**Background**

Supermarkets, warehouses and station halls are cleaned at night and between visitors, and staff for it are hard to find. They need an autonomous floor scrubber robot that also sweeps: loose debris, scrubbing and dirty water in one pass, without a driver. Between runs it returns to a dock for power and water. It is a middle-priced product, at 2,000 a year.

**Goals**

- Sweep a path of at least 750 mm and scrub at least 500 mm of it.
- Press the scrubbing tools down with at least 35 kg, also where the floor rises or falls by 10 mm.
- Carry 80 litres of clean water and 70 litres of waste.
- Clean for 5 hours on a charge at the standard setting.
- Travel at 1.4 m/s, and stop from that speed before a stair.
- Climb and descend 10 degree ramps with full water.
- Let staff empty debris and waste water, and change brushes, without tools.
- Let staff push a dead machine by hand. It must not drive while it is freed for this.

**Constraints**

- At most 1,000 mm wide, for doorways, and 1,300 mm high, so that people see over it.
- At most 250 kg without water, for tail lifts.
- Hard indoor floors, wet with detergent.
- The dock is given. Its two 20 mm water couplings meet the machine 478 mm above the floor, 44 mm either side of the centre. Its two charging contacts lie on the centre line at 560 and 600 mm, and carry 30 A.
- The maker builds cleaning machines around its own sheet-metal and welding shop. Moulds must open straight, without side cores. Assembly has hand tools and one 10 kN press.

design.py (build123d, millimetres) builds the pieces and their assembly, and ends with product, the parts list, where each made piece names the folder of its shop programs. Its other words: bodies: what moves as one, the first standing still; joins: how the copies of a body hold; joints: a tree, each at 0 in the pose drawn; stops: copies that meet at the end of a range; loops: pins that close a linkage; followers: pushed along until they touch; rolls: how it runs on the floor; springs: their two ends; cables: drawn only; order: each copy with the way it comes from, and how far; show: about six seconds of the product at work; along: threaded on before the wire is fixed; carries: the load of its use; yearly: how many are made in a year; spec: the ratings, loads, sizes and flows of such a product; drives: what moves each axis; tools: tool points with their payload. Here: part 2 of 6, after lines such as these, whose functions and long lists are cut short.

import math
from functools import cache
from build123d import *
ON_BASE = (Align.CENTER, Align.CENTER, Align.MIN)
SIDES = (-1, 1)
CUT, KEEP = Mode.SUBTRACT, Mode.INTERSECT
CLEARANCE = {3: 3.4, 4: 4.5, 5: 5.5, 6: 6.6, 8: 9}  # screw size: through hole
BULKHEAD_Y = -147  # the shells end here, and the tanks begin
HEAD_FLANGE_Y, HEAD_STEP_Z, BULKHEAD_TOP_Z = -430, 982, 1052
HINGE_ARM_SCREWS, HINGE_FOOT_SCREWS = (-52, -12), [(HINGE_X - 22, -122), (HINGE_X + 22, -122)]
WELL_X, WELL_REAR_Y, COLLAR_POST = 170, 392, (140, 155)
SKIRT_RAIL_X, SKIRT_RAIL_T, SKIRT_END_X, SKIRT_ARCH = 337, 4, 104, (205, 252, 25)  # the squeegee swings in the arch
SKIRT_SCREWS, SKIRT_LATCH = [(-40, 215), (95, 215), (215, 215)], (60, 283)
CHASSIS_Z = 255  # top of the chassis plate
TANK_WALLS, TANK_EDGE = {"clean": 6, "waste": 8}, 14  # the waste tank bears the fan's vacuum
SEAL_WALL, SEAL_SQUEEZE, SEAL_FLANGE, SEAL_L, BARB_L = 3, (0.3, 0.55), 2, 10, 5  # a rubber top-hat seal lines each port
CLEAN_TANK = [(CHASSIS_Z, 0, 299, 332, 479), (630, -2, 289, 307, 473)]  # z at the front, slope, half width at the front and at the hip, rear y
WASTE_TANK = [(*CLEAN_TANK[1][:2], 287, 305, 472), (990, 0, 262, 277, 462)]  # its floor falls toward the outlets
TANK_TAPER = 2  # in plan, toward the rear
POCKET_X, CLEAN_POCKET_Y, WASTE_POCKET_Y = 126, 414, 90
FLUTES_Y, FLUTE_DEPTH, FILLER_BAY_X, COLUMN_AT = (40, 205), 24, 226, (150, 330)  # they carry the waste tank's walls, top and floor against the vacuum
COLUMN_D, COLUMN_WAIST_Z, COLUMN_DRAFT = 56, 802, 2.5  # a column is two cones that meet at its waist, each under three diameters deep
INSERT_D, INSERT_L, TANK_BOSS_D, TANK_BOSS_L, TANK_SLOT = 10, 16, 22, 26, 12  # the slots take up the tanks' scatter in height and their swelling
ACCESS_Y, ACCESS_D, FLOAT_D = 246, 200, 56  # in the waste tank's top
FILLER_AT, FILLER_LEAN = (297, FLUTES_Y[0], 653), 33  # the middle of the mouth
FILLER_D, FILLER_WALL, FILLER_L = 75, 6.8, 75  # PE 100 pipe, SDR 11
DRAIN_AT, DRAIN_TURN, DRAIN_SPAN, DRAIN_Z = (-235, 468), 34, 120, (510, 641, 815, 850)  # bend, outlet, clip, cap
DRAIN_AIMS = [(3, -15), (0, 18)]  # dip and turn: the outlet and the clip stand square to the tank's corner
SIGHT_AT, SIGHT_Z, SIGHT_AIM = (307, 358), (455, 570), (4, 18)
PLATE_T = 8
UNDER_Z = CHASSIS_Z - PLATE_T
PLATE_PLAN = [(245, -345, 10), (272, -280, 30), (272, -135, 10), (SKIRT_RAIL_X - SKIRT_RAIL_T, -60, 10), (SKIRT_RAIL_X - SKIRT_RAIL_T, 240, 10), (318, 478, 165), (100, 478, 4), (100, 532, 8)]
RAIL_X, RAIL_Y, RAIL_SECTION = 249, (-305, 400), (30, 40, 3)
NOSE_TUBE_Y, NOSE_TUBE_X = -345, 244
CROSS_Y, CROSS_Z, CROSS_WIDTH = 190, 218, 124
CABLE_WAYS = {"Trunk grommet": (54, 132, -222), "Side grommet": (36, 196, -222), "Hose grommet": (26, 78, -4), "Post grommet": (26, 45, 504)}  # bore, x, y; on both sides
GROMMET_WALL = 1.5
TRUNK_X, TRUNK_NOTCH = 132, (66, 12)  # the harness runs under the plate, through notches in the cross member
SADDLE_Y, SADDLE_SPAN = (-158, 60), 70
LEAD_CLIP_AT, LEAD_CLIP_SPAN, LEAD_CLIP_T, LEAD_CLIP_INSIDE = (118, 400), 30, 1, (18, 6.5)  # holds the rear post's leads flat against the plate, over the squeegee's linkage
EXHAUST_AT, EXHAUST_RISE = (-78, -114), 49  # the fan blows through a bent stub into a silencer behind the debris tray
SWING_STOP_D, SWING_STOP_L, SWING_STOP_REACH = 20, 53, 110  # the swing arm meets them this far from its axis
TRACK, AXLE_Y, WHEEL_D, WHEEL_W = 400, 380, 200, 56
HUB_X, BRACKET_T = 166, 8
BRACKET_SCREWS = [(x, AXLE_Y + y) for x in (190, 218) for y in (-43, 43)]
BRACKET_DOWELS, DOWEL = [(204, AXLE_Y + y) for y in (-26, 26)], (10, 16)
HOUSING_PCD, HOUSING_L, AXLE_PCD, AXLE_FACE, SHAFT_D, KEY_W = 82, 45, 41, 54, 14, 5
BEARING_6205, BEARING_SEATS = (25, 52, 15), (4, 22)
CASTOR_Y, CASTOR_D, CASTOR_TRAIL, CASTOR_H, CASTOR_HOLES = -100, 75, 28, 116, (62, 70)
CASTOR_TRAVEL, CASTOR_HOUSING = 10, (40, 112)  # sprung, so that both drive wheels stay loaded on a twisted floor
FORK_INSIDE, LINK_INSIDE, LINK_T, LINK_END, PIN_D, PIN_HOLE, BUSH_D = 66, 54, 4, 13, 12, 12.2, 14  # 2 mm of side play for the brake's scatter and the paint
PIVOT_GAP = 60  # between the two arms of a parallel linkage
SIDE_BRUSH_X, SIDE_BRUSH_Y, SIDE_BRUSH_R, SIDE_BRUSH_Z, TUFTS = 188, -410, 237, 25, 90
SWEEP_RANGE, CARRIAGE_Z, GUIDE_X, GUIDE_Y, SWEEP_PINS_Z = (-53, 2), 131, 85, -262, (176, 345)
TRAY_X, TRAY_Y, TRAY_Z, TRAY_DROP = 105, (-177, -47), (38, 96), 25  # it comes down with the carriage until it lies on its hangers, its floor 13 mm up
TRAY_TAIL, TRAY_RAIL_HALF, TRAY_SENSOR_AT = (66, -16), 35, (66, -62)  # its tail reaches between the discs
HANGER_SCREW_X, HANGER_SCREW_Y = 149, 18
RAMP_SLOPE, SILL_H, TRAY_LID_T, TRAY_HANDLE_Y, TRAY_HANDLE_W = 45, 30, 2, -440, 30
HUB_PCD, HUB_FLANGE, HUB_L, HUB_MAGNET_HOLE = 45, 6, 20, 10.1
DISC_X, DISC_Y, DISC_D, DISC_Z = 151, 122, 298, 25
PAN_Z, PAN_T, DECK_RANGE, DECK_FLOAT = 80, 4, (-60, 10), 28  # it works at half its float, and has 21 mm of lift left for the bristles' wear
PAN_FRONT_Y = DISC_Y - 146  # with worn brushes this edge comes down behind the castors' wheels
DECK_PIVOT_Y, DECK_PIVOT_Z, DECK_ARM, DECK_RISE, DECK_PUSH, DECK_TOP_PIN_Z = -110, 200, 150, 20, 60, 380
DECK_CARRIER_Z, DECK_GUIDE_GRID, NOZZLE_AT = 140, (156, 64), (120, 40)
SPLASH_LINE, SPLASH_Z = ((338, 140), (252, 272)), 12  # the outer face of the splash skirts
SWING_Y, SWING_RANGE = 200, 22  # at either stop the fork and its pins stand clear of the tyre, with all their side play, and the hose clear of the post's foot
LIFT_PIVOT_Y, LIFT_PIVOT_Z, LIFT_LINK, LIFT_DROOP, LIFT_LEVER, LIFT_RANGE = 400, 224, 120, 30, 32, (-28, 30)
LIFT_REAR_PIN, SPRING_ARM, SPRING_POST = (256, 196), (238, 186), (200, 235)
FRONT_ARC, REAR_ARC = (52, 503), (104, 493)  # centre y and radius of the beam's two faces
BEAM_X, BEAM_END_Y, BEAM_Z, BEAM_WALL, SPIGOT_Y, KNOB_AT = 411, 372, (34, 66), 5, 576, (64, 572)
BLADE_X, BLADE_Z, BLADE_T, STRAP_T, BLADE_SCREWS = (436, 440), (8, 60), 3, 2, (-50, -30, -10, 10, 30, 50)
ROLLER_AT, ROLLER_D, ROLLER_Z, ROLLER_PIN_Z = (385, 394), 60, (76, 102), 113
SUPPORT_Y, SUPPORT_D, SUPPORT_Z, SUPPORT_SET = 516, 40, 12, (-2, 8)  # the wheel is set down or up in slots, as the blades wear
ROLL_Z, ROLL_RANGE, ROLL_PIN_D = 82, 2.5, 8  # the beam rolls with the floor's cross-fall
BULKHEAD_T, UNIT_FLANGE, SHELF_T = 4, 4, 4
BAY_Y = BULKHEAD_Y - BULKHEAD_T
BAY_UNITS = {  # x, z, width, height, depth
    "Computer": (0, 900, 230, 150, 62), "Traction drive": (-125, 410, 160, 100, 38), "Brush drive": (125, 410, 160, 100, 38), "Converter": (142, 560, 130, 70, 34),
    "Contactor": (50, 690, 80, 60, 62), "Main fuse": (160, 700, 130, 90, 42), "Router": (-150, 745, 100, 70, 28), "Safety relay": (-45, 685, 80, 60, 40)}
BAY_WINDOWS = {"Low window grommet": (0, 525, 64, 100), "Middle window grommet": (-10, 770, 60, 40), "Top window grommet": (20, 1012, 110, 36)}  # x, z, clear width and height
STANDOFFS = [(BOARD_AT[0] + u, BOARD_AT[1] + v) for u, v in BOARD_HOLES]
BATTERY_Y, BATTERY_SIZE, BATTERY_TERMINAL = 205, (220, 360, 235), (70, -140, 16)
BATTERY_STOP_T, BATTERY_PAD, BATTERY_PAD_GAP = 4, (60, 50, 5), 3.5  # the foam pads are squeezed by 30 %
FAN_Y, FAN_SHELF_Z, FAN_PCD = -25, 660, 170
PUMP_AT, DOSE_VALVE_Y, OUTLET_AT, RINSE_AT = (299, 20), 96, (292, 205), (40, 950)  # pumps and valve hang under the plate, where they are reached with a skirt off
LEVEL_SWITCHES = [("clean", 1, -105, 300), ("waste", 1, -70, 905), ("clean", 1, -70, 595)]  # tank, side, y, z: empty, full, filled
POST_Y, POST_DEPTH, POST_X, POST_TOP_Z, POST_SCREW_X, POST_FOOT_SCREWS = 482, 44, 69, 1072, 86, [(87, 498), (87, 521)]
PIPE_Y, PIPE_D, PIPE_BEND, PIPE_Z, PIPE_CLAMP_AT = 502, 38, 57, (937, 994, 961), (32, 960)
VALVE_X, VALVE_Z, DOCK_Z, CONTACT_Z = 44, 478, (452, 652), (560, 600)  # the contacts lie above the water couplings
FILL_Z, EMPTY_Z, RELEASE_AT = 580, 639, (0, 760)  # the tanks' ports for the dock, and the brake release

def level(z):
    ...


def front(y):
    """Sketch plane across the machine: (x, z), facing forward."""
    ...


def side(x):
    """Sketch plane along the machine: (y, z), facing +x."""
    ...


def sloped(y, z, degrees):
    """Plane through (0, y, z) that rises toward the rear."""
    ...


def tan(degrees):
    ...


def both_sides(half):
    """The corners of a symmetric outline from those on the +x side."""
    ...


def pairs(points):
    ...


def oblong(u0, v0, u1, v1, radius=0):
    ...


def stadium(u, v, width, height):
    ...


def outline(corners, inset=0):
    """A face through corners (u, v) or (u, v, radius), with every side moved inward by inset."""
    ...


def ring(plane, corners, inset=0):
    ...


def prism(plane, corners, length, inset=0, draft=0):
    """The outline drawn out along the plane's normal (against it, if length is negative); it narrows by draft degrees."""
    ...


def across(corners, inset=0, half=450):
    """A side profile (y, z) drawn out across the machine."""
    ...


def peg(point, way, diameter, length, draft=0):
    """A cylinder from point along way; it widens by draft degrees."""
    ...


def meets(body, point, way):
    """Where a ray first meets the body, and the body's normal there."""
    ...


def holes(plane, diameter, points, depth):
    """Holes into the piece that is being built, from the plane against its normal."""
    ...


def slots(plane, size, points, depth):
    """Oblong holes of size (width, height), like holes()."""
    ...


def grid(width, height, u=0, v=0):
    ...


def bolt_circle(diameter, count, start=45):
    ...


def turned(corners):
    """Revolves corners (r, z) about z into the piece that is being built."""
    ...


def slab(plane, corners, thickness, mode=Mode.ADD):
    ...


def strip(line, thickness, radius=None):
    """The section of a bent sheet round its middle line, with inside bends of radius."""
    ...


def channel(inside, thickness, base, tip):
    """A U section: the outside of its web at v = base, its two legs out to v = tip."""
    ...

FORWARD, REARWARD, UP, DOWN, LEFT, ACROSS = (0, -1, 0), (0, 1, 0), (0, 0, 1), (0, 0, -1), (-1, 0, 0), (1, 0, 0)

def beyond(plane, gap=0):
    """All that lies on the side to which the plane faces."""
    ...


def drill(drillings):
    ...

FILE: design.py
# ---------------------------------------------------------------- tanks

def tank_end(row):
    return sloped(BULKHEAD_Y, *row[:2])


def column_cores(wall, way):
    """The cones from the waists of both columns, up or down."""
    return [peg((x, y, COLUMN_WAIST_Z), way, COLUMN_D + 2 * wall, 210, COLUMN_DRAFT) for x, y in pairs([COLUMN_AT])]


@cache
def tank_body(name, wall):
    """U-shaped in plan, round the battery or the fan. The waste tank has two flutes a side, and two hollow columns from floor to top."""
    rows, pocket_y = (CLEAN_TANK, CLEAN_POCKET_Y) if name == "clean" else (WASTE_TANK, WASTE_POCKET_Y)
    sections = []
    for k, row in enumerate(rows):
        (nose, half, rear), draft = row[2:], 4 * k
        y = BULKHEAD_Y + 2 + draft
        hip = y + 4 * (half - nose) + 20
        flank = lambda v: half - (v - hip) * tan(TANK_TAPER)
        halves = []
        for s in SIDES:
            flutes = []
            for v in FLUTES_Y * (name == "waste"):
                floor, mouth, width = (FILLER_BAY_X - draft, 50, 42) if (s, v) == (1, FILLER_AT[1]) else (flank(v) - FLUTE_DEPTH, 38, 16)
                flutes += [(flank(v - mouth), v - mouth - draft, 18), (floor, v - width - draft, 18), (floor, v + width + draft, 18), (flank(v + mouth), v + mouth + draft, 18)]
            plan = [(POCKET_X + draft, pocket_y + draft, 30), (POCKET_X + draft, y, 20), (nose, y, 20), (half, hip, 100), *flutes, (flank(rear), rear, 175)]
            halves += [(s * u, v - BULKHEAD_Y, r) for u, v, r in plan][::s]
        sections.append(ring(tank_end(row).offset((wall, -wall)[k]), halves, wall))
    solid = Solid.make_loft(sections, ruled=True)
    if name == "waste":
        solid = (solid - column_cores(wall, UP) - column_cores(wall, DOWN)).solid()
    ends = [face for face in solid.faces() if abs(face.normal_at().Z) > 0.9]
    return solid.fillet(TANK_EDGE - wall, [edge for face in ends for edge in face.edges()])


def drain_plane():
    """The upright plane in which the drain hose hangs at the left rear corner; its normal points at the tank."""
    return Plane((*DRAIN_AT, 0), x_dir=Vector(1, 0, 0).rotate(Axis.Z, DRAIN_TURN), z_dir=Vector(FORWARD).rotate(Axis.Z, DRAIN_TURN))


def drain_aim(k):
    """The frame of the hose's outlet (0) or its clip (1), in the hose's plane; z points at the tank."""
    dip, turn = DRAIN_AIMS[k]
    return Pos((1 - 2 * k) * DRAIN_SPAN / 2, DRAIN_Z[k + 1]) * Rot(0, turn, 0) * Rot(dip, 0, 0)


def drain_ray(k):
    plane = Plane(drain_plane().location * drain_aim(k))
    return plane.origin, plane.z_dir


def on_tank(name, point, way):
    return meets(tank_body(name, 0), Vector(point) - Vector(way), way)[0]


@cache
def tank_inserts(name):
    """Face and inward direction of each threaded boss."""
    front_x, front_z, rear_z = (220, 500, 470) if name == "clean" else (200, 800, 720)
    inserts = [((s * front_x, BULKHEAD_Y, front_z), REARWARD) for s in SIDES] + [((s * POST_SCREW_X, POST_Y, rear_z), FORWARD) for s in SIDES]
    if name == "waste":
        point, way = drain_ray(1)
        inserts += [((x, y, WASTE_TANK[1][0]), DOWN) for x, y in pairs([COLLAR_POST])] + [(on_tank(name, point, way) - way, way)]
    return inserts


PORTS = {  # fitting: the diameter of its stem; for each port its tank, a point outside it, and the way in
    "Outlet strainer": (16, [("clean", (x, y, UNDER_Z), UP) for x, y in pairs([OUTLET_AT])]), "Level switch": (16, [(name, (0, y, z), (s, 0, 0)) for name, s, y, z in LEVEL_SWITCHES]),
    "Rinse nozzle": (16, [("waste", (0, *RINSE_AT), (1, 0, 0))]), "Sight tube": (10, [("clean", (*SIGHT_AT, z), Vector(LEFT).rotate(Axis.Y, -SIGHT_AIM[0]).rotate(Axis.Z, SIGHT_AIM[1])) for z in SIGHT_Z]),
    "Dock elbow": (20, [("clean", (VALVE_X, POST_Y, FILL_Z), FORWARD), ("waste", (-VALVE_X, POST_Y, EMPTY_Z), FORWARD)]),
    "Suction pipe": (PIPE_D, [("waste", (0, PIPE_Y - 2 * PIPE_BEND, 1000), DOWN)])}
DRAIN_SPIGOT_D = (26, 32, 38)  # bore, hose seat, weld seat
FILLER = Plane(FILLER_AT, x_dir=REARWARD, z_dir=Vector(UP).rotate(Axis.Y, FILLER_LEAN))
ACCESS = sloped(ACCESS_Y, WASTE_TANK[1][0], WASTE_TANK[0][1])  # the opening is routed square to the floor


def tank_drillings(name):
    rays = [(point, way, TANK_BOSS_D) for point, way in tank_inserts(name)] + [(point, way, d + 2 * SEAL_WALL) for d, ports in PORTS.values() for where, point, way in ports if where == name]
    if name == "waste":
        rays += [(*drain_ray(0), DRAIN_SPIGOT_D[2])]
    filler = [(FILLER.origin, -FILLER.z_dir, FILLER_D, FILLER_L)] * (name == "clean")
    return [(on_tank(name, point, way) - Vector(way) * (1 + min(d / 5, 7)), Vector(way), d, 24) for point, way, d in rays] + filler


def tank(name):
    with BuildPart() as piece:
        add(tank_body(name, 0))
        add(tank_body(name, TANK_WALLS[name]), mode=CUT)
        drill(tank_drillings(name))
        if name == "waste":
            holes(ACCESS.offset(8), ACCESS_D, [(0, 0)], 24)
    return piece.part


def make_clean_tank():
    return tank("clean")


def make_waste_tank():
    """Its floor lies level here, as on the router's table."""
    with BuildPart() as piece:
        add(tank("waste").rotate(Axis.X, -WASTE_TANK[0][1]))
    return piece.part


def make_filler_neck():
    """z = 0 is its mouth. It takes a hose or a bucket's stream, and the air leaves beside it."""
    with BuildPart() as neck:
        with BuildSketch():
            Circle(FILLER_D / 2)
            Circle(FILLER_D / 2 - FILLER_WALL, mode=CUT)
        extrude(amount=-FILLER_L)
    return neck.part


CAP_T = 4


def make_filler_cap():
    """A rubber bung, a little wider than the neck."""
    r = FILLER_D / 2 - FILLER_WALL
    with BuildPart() as cap:
        turned([(0, 0), (r - 4, 0, 1), (r - 3.6, -10), (r - 0.4, -10), (r + 0.3, -8), (r + 0.4, 0), (r + 3.5, 0), (r + 3.3, CAP_T), (0, CAP_T)])
        add(prism(level(CAP_T), stadium(0, 0, 5, 54), 8, 0, 3))  # grip
        add(peg((15, 0, 0), UP, 2.5, CAP_T, 1), mode=CUT)  # the tank breathes through this
    return cap.part


CAP_FOOT_Z, CAP_FLANGE_Z, CAP_WALL, GASKET_D, GASKET_T = -16, 3.5, 3, ACCESS_D + 20, 5
CAP_SEAT_R, CAP_NECK_L = 42, 8


def make_tank_cap():
    """A cone that carries the float cage at z = 0, so that both lift out together."""
    r, t, bore = ACCESS_D / 2, CAP_WALL, FLOAT_D / 2 + SEAL_WALL
    with BuildPart() as cap:
        turned([(bore, -CAP_NECK_L), (bore + 1.8, -CAP_NECK_L), (bore + 2, -t, 0.8), (CAP_SEAT_R, -t), (r - 6, CAP_FOOT_Z), (r - 1.2, CAP_FOOT_Z, 2), (r - 0.5, CAP_FLANGE_Z), (r + 11, CAP_FLANGE_Z),
                (r + 11, CAP_FLANGE_Z + t), (r - 3.4, CAP_FLANGE_Z + t), (r - 4.1, CAP_FOOT_Z + t - 0.5), (CAP_SEAT_R, 0), (bore + 0.1, 0)])
        cone = Solid.make_cone(r - 5, CAP_SEAT_R, -CAP_FOOT_Z - t, level(CAP_FOOT_Z + t / 2))
        for s in SIDES:  # grips
            add(prism(level(CAP_FOOT_Z + t / 2), oblong(s * 68 - 20, -1.2, s * 68 + 20, 1.2, 0.8), 32, 0, 0.6) - cone)
    return cap.part


def make_cap_gasket():
    with BuildPart() as gasket:
        Cylinder(GASKET_D / 2, GASKET_T, align=ON_BASE)
        Hole(ACCESS_D / 2)
    return gasket.part


# ---------------------------------------------------------------- chassis (one weldment)

def pump_screws(s):
    return grid(48, 84, s * PUMP_AT[0], PUMP_AT[1])


BULKHEAD_FOOT_SCREWS = [(x, BULKHEAD_Y - 26) for x in (-225, -140, 140, 225)]
SCANNER_PLATE_SCREWS = grid(44, 22, 0, NOSE_TUBE_Y + 20)
BATTERY_SCREWS = grid(32, BATTERY_SIZE[1] + 32, 0, BATTERY_Y)
GUIDE_SCREWS = [(s * GUIDE_X + u, GUIDE_Y + v) for s in SIDES for u, v in bolt_circle(38, 4)]
SADDLE_SCREWS = [(x + s * SADDLE_SPAN / 2, y) for x, y in pairs([(TRUNK_X, y) for y in SADDLE_Y]) for s in SIDES]
LEAD_CLIP_SCREWS = [(x + s * LEAD_CLIP_SPAN / 2, y) for x, y in pairs([LEAD_CLIP_AT]) for s in SIDES]
TRAY_SENSOR_SCREWS = [(TRAY_SENSOR_AT[0], TRAY_SENSOR_AT[1] + v) for v in (-12, 12)]
DOSE_VALVE_SCREWS, TUBE_WALL = [(0, DOSE_VALVE_Y + v) for v in (-22, 22)], 2
DECK_ANGLE = math.degrees(math.asin(DECK_RISE / DECK_ARM))
DECK_CARRIER_Y, DECK_PUSH_Y = (DECK_PIVOT_Y + length * math.cos(math.radians(DECK_ANGLE)) for length in (DECK_ARM, DECK_PUSH))
SWING_STOPS = pairs([tuple(Vector(0, SWING_Y) + Vector(FORK_INSIDE / 2 + LINK_T + SWING_STOP_D / 2, SWING_STOP_REACH).rotate(Axis.Z, -SWING_RANGE))[:2]])


def make_chassis_plate():
    with BuildPart() as plate:
        with BuildSketch(level(UNDER_Z)):
            add(outline(both_sides(PLATE_PLAN)))
            for y in (GUIDE_Y, DECK_PUSH_Y):  # the upright actuators
                add(outline(oblong(-32.5, y - 20, 32.5, y + 50.5, 6)), mode=CUT)
            for d, x, y in [(d + 2 * GROMMET_WALL, x, y) for d, x, y in CABLE_WAYS.values()] + [(28.5, GUIDE_X, GUIDE_Y), (36, *OUTLET_AT)]:
                with Locations((-x, y), (x, y)):
                    Circle(d / 2, mode=CUT)
            for d, points in ((DOWEL[0], pairs(BRACKET_DOWELS)), (8, pairs(POST_FOOT_SCREWS) + SWING_STOPS), (6, pairs(BRACKET_SCREWS) + BULKHEAD_FOOT_SCREWS + BATTERY_SCREWS), (5, SCANNER_PLATE_SCREWS),
                              (4, GUIDE_SCREWS + SADDLE_SCREWS + LEAD_CLIP_SCREWS + DOSE_VALVE_SCREWS + TRAY_SENSOR_SCREWS + pump_screws(-1) + pump_screws(1)), (PIPE_D + 0.4, [EXHAUST_AT])):
                with Locations(*points):
                    Circle(d / 2, mode=CUT)
        extrude(amount=PLATE_T)
    return plate.part


def box_tube(plane, width, height, wall, length):
    with BuildSketch(plane) as section:
        RectangleRounded(width, height, 1.5 * wall)
        RectangleRounded(width - 2 * wall, height - 2 * wall, 0.5 * wall, mode=CUT)
    extrude(section.sketch, amount=length, dir=plane.z_dir)


NOSE_SECTION, POST_SECTION, CASTOR_POST_L = (40, 3), (50, 4), UNDER_Z - CASTOR_H - PLATE_T  # square tubes: size, wall


def make_side_rail():
    width, height, wall = RAIL_SECTION
    with BuildPart() as rail:
        box_tube(front(RAIL_Y[1]), width, height, wall, RAIL_Y[1] - RAIL_Y[0])
    return rail.part


def make_nose_tube():
    size, wall = NOSE_SECTION
    with BuildPart() as tube:
        box_tube(side(-NOSE_TUBE_X), size, size, wall, 2 * NOSE_TUBE_X)
    return tube.part


EXHAUST_LEG = 1.5 * PIPE_D


def make_exhaust_stub():
    """z = 0 is its upper end; it bends toward the rear."""
    reach = EXHAUST_LEG + PIPE_BEND
    path = FilletPolyline((0, 0, 0), (0, 0, -reach), (0, reach, -reach), radius=PIPE_BEND).wire()
    with BuildPart() as stub:
        tube_along(path, PIPE_D, TUBE_WALL)
    return stub.part


def make_battery_stop():
    with BuildPart() as stop:
        slab(side(-BATTERY_STOP_T / 2), both_sides([(130, 0), (110, 25, 8)]), BATTERY_STOP_T)
    return stop.part


def make_cross_member():
    half = RAIL_X - RAIL_SECTION[0] / 2
    with BuildPart() as member:
        slab(side(-half), channel(CROSS_WIDTH - 10, 5, 0, UNDER_Z - CROSS_Z), 2 * half)
        for x in (-TRUNK_X, TRUNK_X):
            slab(front(CROSS_WIDTH), oblong(x - TRUNK_NOTCH[0] / 2, UNDER_Z - CROSS_Z - TRUNK_NOTCH[1], x + TRUNK_NOTCH[0] / 2, 60, 5), 2 * CROSS_WIDTH, CUT)
        holes(level(5), CLEARANCE[8], [(u, v + SWING_Y - CROSS_Y) for u, v in bolt_circle(HOUSING_PCD, 4)], 5)
        holes(level(5), 4, [(s * SPRING_POST[0], SPRING_POST[1] - CROSS_Y) for s in SIDES], 5)
    return member.part


def make_castor_post():
    with BuildPart() as post:
        box_tube(Plane.XY, POST_SECTION[0], *POST_SECTION, CASTOR_POST_L)
    return post.part


def make_castor_foot():
    """Its tongue points inward and carries a tray hanger; the left one is turned over."""
    with BuildPart() as foot:
        with BuildSketch():
            RectangleRounded(CASTOR_HOLES[0] + 24, CASTOR_HOLES[1] + 24, 8)
            with Locations((HANGER_SCREW_X - TRACK / 2 + 10, TRAY_MID_Y - CASTOR_Y)):
                RectangleRounded(36, 2 * HANGER_SCREW_Y + 16, 6)
            Circle(CASTOR_HOUSING[0] / 2 + 0.5, mode=CUT)
            with GridLocations(*CASTOR_HOLES, 2, 2):
                Circle(4, mode=CUT)
        extrude(amount=PLATE_T)
        holes(level(PLATE_T), 6, [(x - TRACK / 2, y + TRAY_MID_Y - CASTOR_Y) for x, y in HANGER_SCREWS], PLATE_T)
    return foot.part


def fork(length, pins, reach=30, tip=18):
    """An upright channel on z = 0, open to +y, with pin holes on y = 0."""
    with BuildPart() as piece:
        slab(Plane.XY, channel(FORK_INSIDE, LINK_T, -reach, tip), length)
        holes(side(50), PIN_HOLE, [(0, z) for z in pins], 100)
    return piece.part


DECK_HANGER_Z = DECK_PIVOT_Z - PIVOT_GAP - 16


def make_deck_hanger():
    return fork(UNDER_Z - DECK_HANGER_Z, (16, 16 + PIVOT_GAP))


def make_deck_stand():
    return fork(DECK_TOP_PIN_Z + 16 - CHASSIS_Z, (DECK_TOP_PIN_Z - CHASSIS_Z,))


def make_sweep_stand():
    return fork(SWEEP_PINS_Z[1] + 16 - CHASSIS_Z, (SWEEP_PINS_Z[1] - CHASSIS_Z,), tip=LINK_END)  # the left disc motor's lead crosses close behind it


def make_skirt_rail():
    y, z = SKIRT_LATCH
    with BuildPart() as rail:
        slab(side(0), [(-55, 202, 5), (232, 202, 5), (232, CHASSIS_Z, 3), (y + 22, CHASSIS_Z, 5), (y + 12, z + 10, 5), (y - 12, z + 10, 5), (y - 22, CHASSIS_Z, 5), (-55, CHASSIS_Z, 3)], SKIRT_RAIL_T)
        holes(side(SKIRT_RAIL_T), 4, [*SKIRT_SCREWS, SKIRT_LATCH], SKIRT_RAIL_T)
    return rail.part

# ---------------------------------------------------------------- wheel drives; the squeegee's swing has the same spindle

def make_wheel_bracket():
    """z along the axle, outward from the spindle's seat; y up."""
    top, t = UNDER_Z - WHEEL_D / 2, BRACKET_T
    with BuildPart() as bracket:
        slab(Plane.ZY.offset(-55), strip([(-t / 2, -60), (-t / 2, top - t / 2), (66, top - t / 2)], t, 10), 110)
        slab(level(-20), both_sides([(55, -55, 50), (55, 200)]), 100, KEEP)
        holes(Plane.XY, BEARING_6205[1] + 0.3, [(0, 0)], t)
        holes(Plane.XY, CLEARANCE[8], bolt_circle(HOUSING_PCD, 4), t)
        add([peg((y - AXLE_Y, top, x - HUB_X), FORWARD, d, t) for d, points in ((CLEARANCE[6], BRACKET_SCREWS), (DOWEL[0] + 0.1, BRACKET_DOWELS)) for x, y in points], mode=CUT)
    return bracket.part


HOUSING_D, HOUSING_FLANGE, HOUSING_SHOULDER_D = (BEARING_6205[1] - 0.02, 62, 100), 8, 45  # seats N7, neck, flange


def make_bearing_housing():
    """Two 6205 bearings against a shoulder, and a 32 x 52 x 7 lip seal; the gearbox's pilot enters the inner seat."""
    (seat, neck, flange), t, web = (d / 2 for d in HOUSING_D), HOUSING_FLANGE, HOUSING_SHOULDER_D / 2
    near, far = BEARING_SEATS[0] + BEARING_6205[2], BEARING_SEATS[1]
    with BuildPart() as housing:
        turned([(seat + 0.8, 0), (flange - 0.5, 0), (flange, 0.5), (flange, t - 0.5), (flange - 0.5, t), (neck, t), (neck, HOUSING_L - 0.5), (neck - 0.5, HOUSING_L),
                (seat + 0.8, HOUSING_L), (seat, HOUSING_L - 0.8), (seat, far), (web, far), (web, near), (seat, near), (seat, 0.8)])
        holes(level(t), CLEARANCE[8], bolt_circle(HOUSING_PCD, 4), t)
    return housing.part


KEYWAY_TO = SHAFT_D / 2 + 2.3  # DIN 6885


def keyway(z0, z1):
    slab(level(z0), oblong(0, -KEY_W / 2, KEYWAY_TO, KEY_W / 2), z1 - z0, CUT)


AXLE_D, AXLE_ENDS, AXLE_FLANGE = (BEARING_6205[0] + 0.01, 32, 56, 23.9), (0.5, AXLE_FACE + 3.5), 8  # journal k5, seal land, flange, pilot
CIRCLIP_GROOVE = (23.9, 1.3)  # DIN 471


def make_axle():
    (journal, seal, flange, pilot), (start, end), bore = (d / 2 for d in AXLE_D), AXLE_ENDS, SHAFT_D / 2
    groove, clip, shoulder, back = CIRCLIP_GROOVE[0] / 2, BEARING_SEATS[0], BEARING_SEATS[1] + BEARING_6205[2], AXLE_FACE - AXLE_FLANGE
    with BuildPart() as axle:
        turned([(bore, start), (journal - 0.5, start), (journal, start + 0.5), (journal, clip - CIRCLIP_GROOVE[1]), (groove, clip - CIRCLIP_GROOVE[1]), (groove, clip), (journal, clip),
                (journal, shoulder), (seal - 0.6, shoulder), (seal, shoulder + 1), (seal, back), (flange - 0.5, back), (flange, back + 0.5), (flange, AXLE_FACE - 0.5), (flange - 0.5, AXLE_FACE),
                (pilot, AXLE_FACE), (pilot, end - 0.5), (pilot - 0.5, end), (bore, end)])
        keyway(start, end)
        holes(level(AXLE_FACE), 8, bolt_circle(AXLE_PCD, 4), AXLE_FLANGE)
    return axle.part


# ---------------------------------------------------------------- links

def link(length, web, web_side, cheek, push):
    """A U link from its first pivot along y. web: from, to; cheek: the outline of its legs; push: the actuator's pin."""
    with BuildPart() as piece:
        slab(front(web[1]), channel(LINK_INSIDE, LINK_T, web_side * 24, 0), web[1] - web[0])
        for x in (-LINK_INSIDE / 2 - LINK_T, LINK_INSIDE / 2):
            slab(side(x), cheek, LINK_T)
        holes(side(50), BUSH_D, [(0, 0), (length, 0)], 100)
        if push:
            holes(side(50), PIN_HOLE, [push], 100)
    return piece.part


def link_cheek(length):
    return oblong(-LINK_END, -LINK_END, length + LINK_END, LINK_END, LINK_END - 0.5)


def make_deck_arm():
    return link(DECK_ARM, (26, DECK_ARM - 26), -1, link_cheek(DECK_ARM), (DECK_PUSH, 0))


LEVER_PIN = (4.5, -LIFT_LEVER)


def make_upper_link():
    e = LINK_END
    cheek = [(-e, e, e), (-e + 3, -LIFT_LEVER - 12, 11), (18, -LIFT_LEVER - 12, 11), (24, -e, 5), (LIFT_LINK + e, -e, e - 0.5), (LIFT_LINK + e, e, e - 0.5)]
    return link(LIFT_LINK, (50, LIFT_LINK - 22), -1, cheek, LEVER_PIN)


def make_lower_link():
    """Its lower edge is arched, to swing over the wheel's gearbox."""
    near, far, *top = link_cheek(LIFT_LINK)
    arch = [(10, -LINK_END, 12), (30, -1, 20), (LIFT_LINK - 32, -1, 20), (LIFT_LINK - 12, -LINK_END, 12)]
    return link(LIFT_LINK, (50, LIFT_LINK - 34), 1, [near, *arch, far, *top], None)


# ---------------------------------------------------------------- sweeping unit

CARRIAGE_T, TRAY_RIM, TRAY_RIM_T, HANGER_T = 4, 14, 3, 3
TRAY_RAIL_Z, TRAY_MID_Y, TRAY_GUIDE_X = TRAY_Z[1] - TRAY_RIM_T, sum(TRAY_Y) / 2, TRAY_X + TRAY_RIM + 5  # the rails: their top, their middle, their upright inner face
HANGER_X, HANGER_SCREWS = TRAY_GUIDE_X + CARRIAGE_T + 2, [(HANGER_SCREW_X, s * HANGER_SCREW_Y) for s in SIDES]


def side_motor_screws(s):
    return grid(54, 54, s * SIDE_BRUSH_X, SIDE_BRUSH_Y)


def make_sweep_carriage():
    """Carries both side brushes; its two turned-in edges are the rails that lift the tray."""
    t, mid, edge = CARRIAGE_T, CARRIAGE_Z + CARRIAGE_T / 2, TRAY_GUIDE_X + CARRIAGE_T / 2
    near, far = TRAY_MID_Y - TRAY_RAIL_HALF, TRAY_MID_Y + TRAY_RAIL_HALF
    with BuildPart() as carriage:
        slab(level(CARRIAGE_Z), both_sides([(230, -452, 15), (230, -368, 15), (edge - 10, -320, 20), (edge - 10, near - 4), (edge - 6, near - 4), (edge - 6, far), (52, far, 8), (52, -165, 15)]), t)
        for s in SIDES:
            slab(front(far), strip([(s * 100, mid), (s * edge, mid), (s * edge, TRAY_RAIL_Z - t / 2), (s * (TRAY_X + 1), TRAY_RAIL_Z - t / 2)], t), far - near)
        top = level(CARRIAGE_Z + t)
        holes(top, 26, pairs([(SIDE_BRUSH_X, SIDE_BRUSH_Y)]), t)
        holes(top, CLEARANCE[5], side_motor_screws(-1) + side_motor_screws(1), t)
        holes(top, CLEARANCE[8], pairs([(GUIDE_X, GUIDE_Y)]), t)
        slots(top, (TRAY_HANDLE_W + 6, 5), [(0, TRAY_HANDLE_Y)], t)  # the tray's handle latches in it
    return carriage.part


def make_sweep_lug():
    """An upright channel. The carriage hangs on the actuator's pin by the upper ends of its two slots, and can rise 30 mm before it meets the rod's eye."""
    height = SWEEP_PINS_Z[0] - CARRIAGE_Z - CARRIAGE_T
    with BuildPart() as lug:
        slab(Plane.XY, channel(LINK_INSIDE, LINK_T, -30, 18), height + 16)
        with BuildSketch(side(-50)):
            SlotOverall(2 * height + PIN_D + 0.1, PIN_D + 0.5, rotation=90)
        extrude(amount=100, mode=CUT)
    return lug.part


def make_tray_hanger():
    """Screwed under a castor's foot. Its two toes carry the tray at work, one each side of the carriage's rail, which goes on down between them."""
    t, x, top, toe = HANGER_T, HANGER_X + HANGER_T / 2, CASTOR_H - HANGER_T / 2, TRAY_RAIL_Z - TRAY_DROP - HANGER_T / 2
    half, gap = (TRAY_Y[1] - TRAY_Y[0]) / 2, TRAY_RAIL_HALF + 4
    with BuildPart() as hanger:
        slab(front(half), strip([(HANGER_SCREW_X + 8, top), (x, top), (x, toe), (TRAY_X + 1, toe)], t), 2 * half)
        slab(side(TRAY_X), oblong(-gap, 0, gap, toe + 18, 4), 30, CUT)
        holes(level(CASTOR_H), CLEARANCE[6], HANGER_SCREWS, t)
    return hanger.part


GUIDE_ROD_D, GUIDE_ROD_L, GUIDE_ROD_HOLE = 15.95, 180, (16, 20)  # depth of the M8 thread and of its drill
ROD_SLEEVE, CARRIAGE_RISE = (16.2, 24, 50), 6  # the sleeve meets the bush when a bump throws the carriage up, before the motors reach the bumper
HUB_D, HUB_LUGS, HUB_MAGNETS = (27.8, 60), bolt_circle(HUB_PCD, 3, 60), bolt_circle(HUB_PCD, 3, 0)


def make_guide_rod():
    r, (thread, drilled) = GUIDE_ROD_D / 2, GUIDE_ROD_HOLE
    with BuildPart() as rod:
        turned([(4, 0), (r - 0.5, 0), (r, 0.5), (r, GUIDE_ROD_L - 1), (r - 1, GUIDE_ROD_L), (0, GUIDE_ROD_L), (0, drilled + 2), (3.4, drilled), (3.4, thread), (4, thread)])
    return rod.part


def make_brush_hub():
    """z = 0 lies on the shaft's shoulder; magnets hold the brush under the flange, and the heads of three screws drive it."""
    boss, flange = (d / 2 for d in HUB_D)
    with BuildPart() as hub:
        turned([(SHAFT_D / 2, 0), (flange - 0.5, 0), (flange, -0.5), (flange, 0.5 - HUB_FLANGE), (flange - 0.5, -HUB_FLANGE), (boss, -HUB_FLANGE), (boss, 1 - HUB_L), (boss - 1, -HUB_L), (SHAFT_D / 2, -HUB_L)])
        keyway(-HUB_L, 0)
        holes(Plane.XY, 6, HUB_LUGS, HUB_FLANGE)
        holes(Plane.XY, HUB_MAGNET_HOLE, HUB_MAGNETS, HUB_FLANGE)
    return hub.part


RAMP = sloped(TRAY_Y[0], TRAY_Z[0], RAMP_SLOPE)  # the underside of the tray's ramp
TRAY_WALL, TRAY_SCREWS, TRAY_SCREW_HEAD = 2.5, pairs([(TRAY_X + TRAY_RIM / 2, y) for y in (TRAY_Y[0] + 20, TRAY_Y[1] - 14)]), 6.7


def tray_plan(nose):
    return both_sides([(TRAY_X, nose), (TRAY_X, TRAY_Y[1], 12), (*TRAY_TAIL, 12)])


def tray_body(wall):
    crest, foot = TRAY_Y[0] + SILL_H / tan(RAMP_SLOPE), TRAY_Z[0] - 10
    sill = across([(TRAY_Y[0] - 10 / tan(RAMP_SLOPE), foot), (crest + 2, TRAY_Z[0] + SILL_H + 2 * tan(RAMP_SLOPE), 2), (crest + 5, foot)], -wall, 150)
    return prism(level(TRAY_Z[0] + wall), tray_plan(TRAY_Y[0] - 40), 90, wall + 2, -1.5) - sill


def tray_rim_plan(nose):
    """Wide along the sides, where it slides on the rails, and narrow round the tail."""
    x = TRAY_X + TRAY_RIM
    return [(x, nose), (x, TRAY_Y[1], 4), (TRAY_X + 3, TRAY_Y[1], 4), (TRAY_TAIL[0], TRAY_TAIL[1] + 2, 12)]


def make_tray():
    """Open at the front, where the side brushes throw the debris up the ramp; the sill keeps it in."""
    with BuildPart() as tray:
        add(tray_body(0) - beyond(level(TRAY_Z[1])))
        slab(level(TRAY_RAIL_Z), both_sides(tray_rim_plan(TRAY_Y[0] - 40)), TRAY_RIM_T)
        add(tray_body(TRAY_WALL), mode=CUT)
        add(beyond(sloped(TRAY_Y[0], TRAY_Z[0], 89)), mode=CUT)
        with Locations(*on(level(TRAY_RAIL_Z), TRAY_SCREWS, True)):
            CounterSinkHole(CLEARANCE[3] / 2, TRAY_SCREW_HEAD / 2, TRAY_RIM_T, 90)
    return tray.part


def make_tray_lid():
    """Its ears stop against the hangers. Its tongue reaches forward between the side brushes and ends in a handle, which springs up into the carriage's slot."""
    t, z, half, stop = TRAY_LID_T, TRAY_Z[1] + TRAY_LID_T / 2, TRAY_HANDLE_W / 2, TRAY_Y[0] - 0.5
    ear, edge = [(HANGER_X + 6, stop - 12, 3), (HANGER_X + 6, stop, 3)], TRAY_GUIDE_X - 1  # its edges guide it between the rails
    with BuildPart() as lid:
        slab(level(TRAY_Z[1]), both_sides([(half, TRAY_HANDLE_Y + 30), (half, TRAY_HANDLE_Y + 60, 50), (28, stop - 12, 15), *ear, (edge, stop), (edge, TRAY_Y[1], 4), *tray_rim_plan(stop)[2:]]), t)
        slab(side(-half), strip([(TRAY_HANDLE_Y + 30, z), (TRAY_HANDLE_Y, z), (TRAY_HANDLE_Y, CARRIAGE_Z + CARRIAGE_T + 2)], t), TRAY_HANDLE_W)
        holes(level(TRAY_Z[1] + t), 3, TRAY_SCREWS, t)
        holes(level(TRAY_Z[1] + t), 24, [TRAY_SENSOR_AT], t)
    return lid.part


# At work the lip's edge passes 4 mm over the floor, clear of tile edges. It is shorter than the gap under it, so that it springs back after a threshold.
LIP_FREE, LIP_T = 14.5, 2
LIP_OUTLINE = [(98, -LIP_FREE, 3), (98, 24, 3)]


def make_tray_lip():
    with BuildPart() as lip:
        slab(Plane.XY, both_sides(LIP_OUTLINE), LIP_T)
    return lip.part


# ---------------------------------------------------------------- scrub deck

DECK_GUIDES = grid(*DECK_GUIDE_GRID, 0, DISC_Y)
SPLASH_T, SPLASH_SCREWS, SPLASH_SCREW_Z = 3, (-50, 0, 50), PAN_Z - 14
SPLASH_FLOAT = -DECK_RANGE[0] - DECK_FLOAT // 2 - SPLASH_Z + 1  # the skirts ride up in slots when they meet the floor: 13 mm with new brushes, 34 with worn ones
SPLASH_SPACER = (4.3, 8, SPLASH_T + 0.4)
SPLASH_SLOT = (SPLASH_SCREW_Z - SPLASH_FLOAT + 0.1, SPLASH_SCREW_Z - 0.1, SPLASH_SPACER[1] + 0.2)


def disc_motor_screws(s):
    return grid(72, 72, s * DISC_X, DISC_Y)


def splash_plane(s):
    """The outer face of the pan's turned-down ear: x along it, y up."""
    a, b = (Vector(s * x, y) for x, y in SPLASH_LINE)
    along = (b - a).normalized() * s
    return Plane((a + b) / 2, x_dir=along, z_dir=along.cross(Vector(UP))).offset(-SPLASH_T)


def splash_length():
    return round(math.dist(*SPLASH_LINE))


def make_deck_pan():
    t, ear, half = PAN_T, splash_plane(1), splash_length() / 2
    root = [tuple(ear.from_local_coords((u, 0, -12)))[:2] for u in (-half, half)]
    with BuildPart() as pan:
        slab(level(PAN_Z), both_sides([(TRAY_TAIL[0] + 4, TRAY_TAIL[1] + 12, 12), (TRAY_X + 6, PAN_FRONT_Y, 12), (215, PAN_FRONT_Y, 70), (318, 60, 40), *root, (205, DISC_Y + 150, 20)]), t)
        for s in SIDES:
            ear = splash_plane(s)
            section = Plane(ear.from_local_coords((half, 0)), x_dir=ear.z_dir, z_dir=-ear.x_dir)
            slab(section, strip([(-12, PAN_Z + t / 2), (-t / 2, PAN_Z + t / 2), (-t / 2, SPLASH_SCREW_Z - 10)], t, 5), 2 * half)
            holes(ear, 4, [(u, SPLASH_SCREW_Z) for u in SPLASH_SCREWS], t)
        top = level(PAN_Z + t)
        holes(top, 26, pairs([(DISC_X, DISC_Y)]), t)
        holes(top, CLEARANCE[6], disc_motor_screws(-1) + disc_motor_screws(1), t)
        holes(top, 8, DECK_GUIDES, t)
        holes(top, 10 + 2 * SEAL_WALL, pairs([NOZZLE_AT]), t)
    return pan.part


def splash_outline():
    return oblong(-splash_length() / 2, SPLASH_Z, splash_length() / 2, SPLASH_SCREW_Z + 11, 4)


def make_splash_skirt():
    with BuildPart() as skirt:
        slab(Plane.XY, splash_outline(), SPLASH_T)
        low, high, width = SPLASH_SLOT
        with BuildSketch(), Locations(*((u, (low + high) / 2) for u in SPLASH_SCREWS)):
            SlotCenterToCenter(high - low, width, rotation=90)
        extrude(amount=SPLASH_T, mode=CUT)
    return skirt.part


def make_splash_strap():
    with BuildPart() as strap:
        slab(Plane.XY, oblong(SPLASH_SCREWS[0] - 14, SPLASH_SCREW_Z - 9, SPLASH_SCREWS[-1] + 14, SPLASH_SCREW_Z + 9, 3), STRAP_T)
        holes(level(STRAP_T), CLEARANCE[4], [(u, SPLASH_SCREW_Z) for u in SPLASH_SCREWS], STRAP_T)
    return strap.part


def make_deck_carrier():
    with BuildPart() as carrier:
        slab(level(DECK_CARRIER_Z), both_sides([
            (FORK_INSIDE / 2, DECK_CARRIER_Y + 4, 4), (FORK_INSIDE / 2, DECK_CARRIER_Y - 22, 2), (46, DECK_CARRIER_Y - 22, 5), (98, DISC_Y - 56, 12), (98, DISC_Y + 50, 12), (56, DISC_Y + 50, 8), (45, DISC_Y + 18, 8)]), LINK_T)
        holes(level(DECK_CARRIER_Z + LINK_T), 10.3, DECK_GUIDES, LINK_T)
    return carrier.part


def make_deck_fork():
    top = DECK_PIVOT_Z + DECK_RISE - DECK_CARRIER_Z - LINK_T
    return fork(top + LINK_END, (top - PIVOT_GAP, top))


# At half the float, four of these and the deck's own weight press the brushes down with 55 kg; over the whole float, with 37 to 74 kg.
DECK_SPRING = {"wire": 2.5, "outer": 30, "active_coils": 5, "free_length": 70, "fitted_length": DECK_CARRIER_Z - PAN_Z - PAN_T, "ends": "closed"}


def coil(spring):
    with BuildPart() as tube:
        Cylinder(spring["outer"] / 2, spring["fitted_length"], align=ON_BASE)
        Hole(spring["outer"] / 2 - spring["wire"])
    return tube.part


def make_deck_spring():
    return coil(DECK_SPRING)


# ---------------------------------------------------------------- squeegee

SWING_WEB_T, FORK_HALF = 6, FORK_INSIDE / 2 + LINK_T
SWING_ARM_Z = CROSS_Z - AXLE_FACE - SWING_WEB_T
LIFT_ANGLE = -math.degrees(math.asin(LIFT_DROOP / LIFT_LINK))
LIFT_END_Y, LIFT_END_Z = LIFT_PIVOT_Y + math.sqrt(LIFT_LINK**2 - LIFT_DROOP**2), LIFT_PIVOT_Z - LIFT_DROOP
LEVER_AT = Vector(0, LIFT_PIVOT_Y, LIFT_PIVOT_Z) + Vector(0, *LEVER_PIN).rotate(Axis.X, LIFT_ANGLE)


SWING_WEB_Y = (SWING_Y - 32, LIFT_PIVOT_Y - 40)


def make_swing_web():
    with BuildPart() as web:
        with BuildSketch(level(SWING_ARM_Z)):
            add(outline(oblong(-FORK_INSIDE / 2, SWING_WEB_Y[0], FORK_INSIDE / 2, SWING_WEB_Y[1])))
            with Locations((0, SWING_Y)):
                Circle(12.1, mode=CUT)  # the axle's pilot
                with Locations(*bolt_circle(AXLE_PCD, 4)):
                    Circle(CLEARANCE[8] / 2, mode=CUT)
        extrude(amount=SWING_WEB_T)
    return web.part


def make_swing_cheek():
    """Two of these and the web are welded into the swing arm."""
    y, top, low = LIFT_PIVOT_Y, LIFT_PIVOT_Z + LINK_END, LIFT_PIVOT_Z - PIVOT_GAP - LINK_END + 1
    (nose, tail), foot, pin = SWING_WEB_Y, SWING_ARM_Z - 3, LIFT_REAR_PIN[0]
    with BuildPart() as cheek:
        slab(side(0), [(nose, foot, 3), (tail + 8, foot, 10), (y - 18, low, 10), (y + 30, low, 14), (y + 30, top, 14), (y - 60, top, 20), (pin + 25, 210, 20), (pin - 14, 210, 8), (pin - 21, 198, 8), (nose, 198, 8)], LINK_T)
        slab(side(0), stadium(y - 3, LEVER_AT.Z + 0.5, 42, 26), LINK_T, CUT)  # the lever's pin moves in here
        holes(side(LINK_T), PIN_HOLE, [(y, LIFT_PIVOT_Z), (y, LIFT_PIVOT_Z - PIVOT_GAP), LIFT_REAR_PIN], LINK_T)
        holes(side(LINK_T), 4, [SPRING_ARM], LINK_T)
    return cheek.part


PLATE_TOP_Z, FORK_REACH = BEAM_Z[1] + LINK_T, 30
FORK_FOOT_Z = PLATE_TOP_Z + FORK_HALF * tan(ROLL_RANGE) - (ROLL_Z - PLATE_TOP_Z) * (1 / math.cos(math.radians(ROLL_RANGE)) - 1)  # the plate meets its legs at both ends of the roll
ROLL_LUGS_Y, PITCH_Y, BRIDGE_Z = (LIFT_END_Y - 17, LIFT_END_Y + FORK_REACH + 0.6), LIFT_END_Y - 7.9, ROLL_Z + 18
ROLL_GRIP = ROLL_LUGS_Y[1] + LINK_T - ROLL_LUGS_Y[0]


def make_squeegee_fork():
    top = LIFT_END_Z - FORK_FOOT_Z
    with BuildPart() as piece:
        add(fork(top + LINK_END, (top - PIVOT_GAP, top), FORK_REACH))
        holes(front(-FORK_REACH), ROLL_PIN_D + 0.3, [(0, ROLL_Z - FORK_FOOT_Z)], LINK_T)
    return piece.part


def make_fork_bridge():
    """The roll pin's front end hangs from it on an eye bolt, whose two nuts set the blades' pitch."""
    with BuildPart() as bridge:
        slab(Plane.XY, oblong(-FORK_INSIDE / 2, -10, FORK_INSIDE / 2, 20), LINK_T)
        holes(level(LINK_T), CLEARANCE[8], [(0, 0)], LINK_T)
    return bridge.part


def make_roll_lug():
    """The front one stands between the fork's legs, which take a blow on the beam's end."""
    half, high = FORK_INSIDE / 2 - 1, ROLL_Z - PLATE_TOP_Z
    with BuildPart() as lug:
        slab(front(0), both_sides([(half, 0), (half, high, 3), (8, high + 10, 8)]), -LINK_T)
        holes(front(0), ROLL_PIN_D + 0.2, [(0, high)], LINK_T)
    return lug.part


def make_squeegee_plate():
    """The three slots are open to the rear, so that the beam pulls free when it strikes something."""
    x, y = KNOB_AT
    with BuildPart() as plate:
        slab(level(BEAM_Z[1]), both_sides([(FORK_HALF + 1, SUPPORT_Y - 20, 3), (FORK_HALF + 1, 540, 10), (x + 20, 552, 8), (x + 20, y + 16, 5)]), LINK_T)
        for u, width in ((-x, 9), (0, PIPE_D + 4), (x, 9)):
            slab(level(BEAM_Z[1]), stadium(u, (y if u else SPIGOT_Y) + 30, width, width + 60), LINK_T, CUT)
    return plate.part


def make_support_lug():
    top, (down, up) = BEAM_Z[1] - SUPPORT_Z - SUPPORT_D / 2, SUPPORT_SET
    with BuildPart() as lug:
        slab(side(0), [(-18, top), (-9, down - 8.5, 8), (9, down - 8.5, 8), (18, top)], LINK_T)
        slots(side(LINK_T), (8.4, 8.4 + up - down), [(0, (up + down) / 2)], LINK_T)
    return lug.part


def arc_disc(arc, grow, z0, z1, draft=0):
    return peg((0, arc[0], z0), UP, 2 * (arc[1] + grow), z1 - z0, draft)


def beam_ends(rear):
    """In plan: both ends are cut square to the curve."""
    return both_sides([(BEAM_X - 162, BEAM_END_Y - 118), (BEAM_X + 81, BEAM_END_Y + 59), (BEAM_X + 81, rear)])


def crescent(inset, z0, z1, draft):
    """Between the beam's two faces; it widens upward by draft."""
    ends = prism(level(z0), beam_ends(700), z1 - z0, inset + 1, -draft)
    return (arc_disc(REAR_ARC, -inset, z0, z1, draft) & ends) - arc_disc(FRONT_ARC, inset, z0, z1, -draft)


def on_arc(arc, grow, angle, z):
    """Point and outward direction at angle from straight behind."""
    way = Vector(REARWARD).rotate(Axis.Z, -angle)
    return Vector(0, arc[0], z) + way * (arc[1] + grow), way


BLADE_SCREW_Z, BEAM_PAD = 47, 7


def beam_screws(rear, grow):
    """Point and direction of each blade screw, that far off the beam's face."""
    arc, s = (REAR_ARC, 1) if rear else (FRONT_ARC, -1)
    return [(p, w * s) for p, w in (on_arc(arc, s * grow, a, BLADE_SCREW_Z) for a in BLADE_SCREWS)]


def beam_top():
    z = BLADE_Z[1] + 1
    return (arc_disc(REAR_ARC, 5, z, BEAM_Z[1], -1) & prism(level(z), beam_ends(sum(REAR_ARC) + 3), BEAM_Z[1] - z, -1, 1)) - arc_disc(FRONT_ARC, -5, z, BEAM_Z[1], 1)


def beam_spigot():
    return peg((0, SPIGOT_Y, BEAM_Z[1] - 1), UP, PIPE_D + 0.6, 36, -1)


@cache
def beam_casting():
    top = BLADE_Z[1] + 1
    with BuildPart() as beam:
        add([crescent(0.2, BEAM_Z[0], top, 1), beam_top(), beam_spigot()])
        add(crescent(BEAM_WALL - 0.5, BEAM_Z[0] - 1, top, -1), mode=CUT)
        add([peg((x, y, top - BEAM_PAD), UP, 16, BEAM_PAD + 1, 3) & crescent(2, BEAM_Z[0], top + 1, 0) for x, y in pairs([KNOB_AT, ROLLER_AT])])
        add([peg((x, y, top - BEAM_PAD), UP, 6.2, BEAM_Z[1] - top + BEAM_PAD, -1.5) for x, y in pairs([KNOB_AT, ROLLER_AT])], mode=CUT)  # cored for the taps
        add(peg((0, SPIGOT_Y, top - 1), UP, 32.5, 45, -1), mode=CUT)
    return beam.part


def beam_drillings():
    tapped = [(p, -w, 4, BEAM_WALL + 1) for rear in (0, 1) for p, w in beam_screws(rear, 0.5)]
    return tapped + [((x, y, BEAM_Z[1]), DOWN, 8, 5.5 + BEAM_PAD) for x, y in pairs([KNOB_AT, ROLLER_AT])]


def make_squeegee_beam():
    with BuildPart() as beam:
        add(beam_casting())
        drill(beam_drillings())
    return beam.part


def band_sizes(rear, strap):
    """Inner radius, thickness, half angle and heights of a blade or its strap."""
    arc, t = (FRONT_ARC, REAR_ARC)[rear], STRAP_T if strap else BLADE_T
    radius = arc[1] + strap * BLADE_T if rear else arc[1] - BLADE_T - strap * STRAP_T
    return radius, t, math.degrees(math.asin((BEAM_X if strap else BLADE_X[rear]) / (radius + t))), (BEAM_Z[0] + 2, BLADE_Z[1]) if strap else BLADE_Z


BLADE_NOTCHES, BLADE_NOTCH = range(-55, 56, 5), (6, 10)  # let the water in under the front blade; at work they are as wide as the suction pipe's bore together


def band(rear, strap):
    arc, (radius, t, angle, (z0, z1)) = (FRONT_ARC, REAR_ARC)[rear], band_sizes(rear, strap)
    with BuildPart() as piece:
        section = (side(0) * outline(oblong(arc[0] + radius, z0, arc[0] + radius + t, z1))).rotate(Axis((0, arc[0], 0), UP), -angle)
        revolve(section, Axis((0, arc[0], 0), UP), 2 * angle)
        drill([(p, -w, CLEARANCE[4], 9) for p, w in beam_screws(rear, 7)])
        if not rear and not strap:
            for point, way in (on_arc(arc, 2, a, z0) for a in BLADE_NOTCHES):
                slab(Plane(point, x_dir=Vector(UP).cross(way), z_dir=way), oblong(-BLADE_NOTCH[0] / 2, -1, BLADE_NOTCH[0] / 2, BLADE_NOTCH[1]), -9, CUT)
    return piece.part


def make_front_blade():
    return band(0, False)


def make_rear_blade():
    return band(1, False)


def make_front_strap():
    return band(0, True)


def make_rear_strap():
    return band(1, True)


STUD_D, STUD_Z = (19, 9.94, 6), (ROLLER_Z[0] - BEAM_Z[1] - 0.2, ROLLER_Z[1] - BEAM_Z[1] + 0.2, ROLLER_PIN_Z - BEAM_Z[1])  # collar, pin, tip
STUD_THREAD, STUD_RELIEF, STUD_GROOVE = 12, (6.2, 2), (8, 1.05)


def make_roller_stud():
    """z = 0 lies on the beam; M8 below, and a groove for a DIN 6799 clip over the roller."""
    (collar, pin, end), (seat, top, tip), relief, groove = (d / 2 for d in STUD_D), STUD_Z, STUD_RELIEF[0] / 2, STUD_GROOVE[0] / 2
    with BuildPart() as stud:
        turned([(0, -STUD_THREAD), (3.2, -STUD_THREAD), (4, 0.8 - STUD_THREAD), (4, -STUD_RELIEF[1]), (relief, -STUD_RELIEF[1]), (relief, 0), (collar, 0), (collar, seat), (pin, seat),
                (pin, top), (groove, top), (groove, top + STUD_GROOVE[1]), (pin, top + STUD_GROOVE[1]), (pin, top + 2.5), (end, top + 3), (end, tip - 0.5), (end - 0.5, tip), (0, tip)])
        add(peg((-collar, 0, seat / 2), (1, 0, 0), 4, 2 * collar), mode=CUT)  # for a tommy bar
    return stud.part


SPRING_ENDS = [(Vector(s * (FORK_INSIDE / 2 + 17), *SPRING_ARM), Vector(s * SPRING_POST[0], SPRING_POST[1], SPRING_ARM[1])) for s in SIDES]
SWING_SPRING = {"wire": 1.8, "outer": 14, "active_coils": 42, "free_length": 98, "fitted_length": round((SPRING_ENDS[0][0] - SPRING_ENDS[0][1]).length - 12, 1), "ends": "hooks"}


def make_swing_spring():
    return coil(SWING_SPRING)


# ---------------------------------------------------------------- bulkhead, brackets and rear post

def unit_screws(name):
    x, z, width, height, _ = BAY_UNITS[name]
    return grid(width - 12, height - 12, x, z) if width > 80 else [(x, z - height / 2 + 6), (x, z + height / 2 - 6)]


FAN_SHELF_SCREWS = [(x, FAN_SHELF_Z - 34) for x in (-36, 0, 36)]
HEAD_TAIL_SCREWS = [(x, -118) for x in (-55, 0, 55)]


def window_outline(x, z, width, height):
    return oblong(x - width / 2, z - height / 2, x + width / 2, z + height / 2, 10)


def make_bulkhead():
    t, y = BULKHEAD_T, BULKHEAD_Y - BULKHEAD_T / 2
    with BuildPart() as bulkhead:
        slab(side(-300), strip([(y - 40, CHASSIS_Z + t / 2), (y, CHASSIS_Z + t / 2), (y, BULKHEAD_TOP_Z - t / 2), (-100, BULKHEAD_TOP_Z - t / 2)], t), 600)
        slab(front(-90), both_sides([(266, 240), (266, 300), (250, 992), (WELL_X - 10, 1036), (WELL_X - 10, 1070)]), 110, KEEP)
        face = front(BAY_Y)
        for window in BAY_WINDOWS.values():
            add(prism(face, window_outline(*window), -t, -GROMMET_WALL), mode=CUT)
        holes(face, 4, [p for name in BAY_UNITS for p in unit_screws(name)] + FAN_SHELF_SCREWS, t)
        holes(face, 3, STANDOFFS, t)
        slots(face, (8, 8 + TANK_SLOT), [(p[0], p[2]) for name in ("clean", "waste") for p, _ in tank_inserts(name)[:2]], t)
        holes(level(CHASSIS_Z + t), CLEARANCE[6], BULKHEAD_FOOT_SCREWS, t)
        holes(level(BULKHEAD_TOP_Z), 4, pairs(HINGE_FOOT_SCREWS) + HEAD_TAIL_SCREWS, t)
    return bulkhead.part
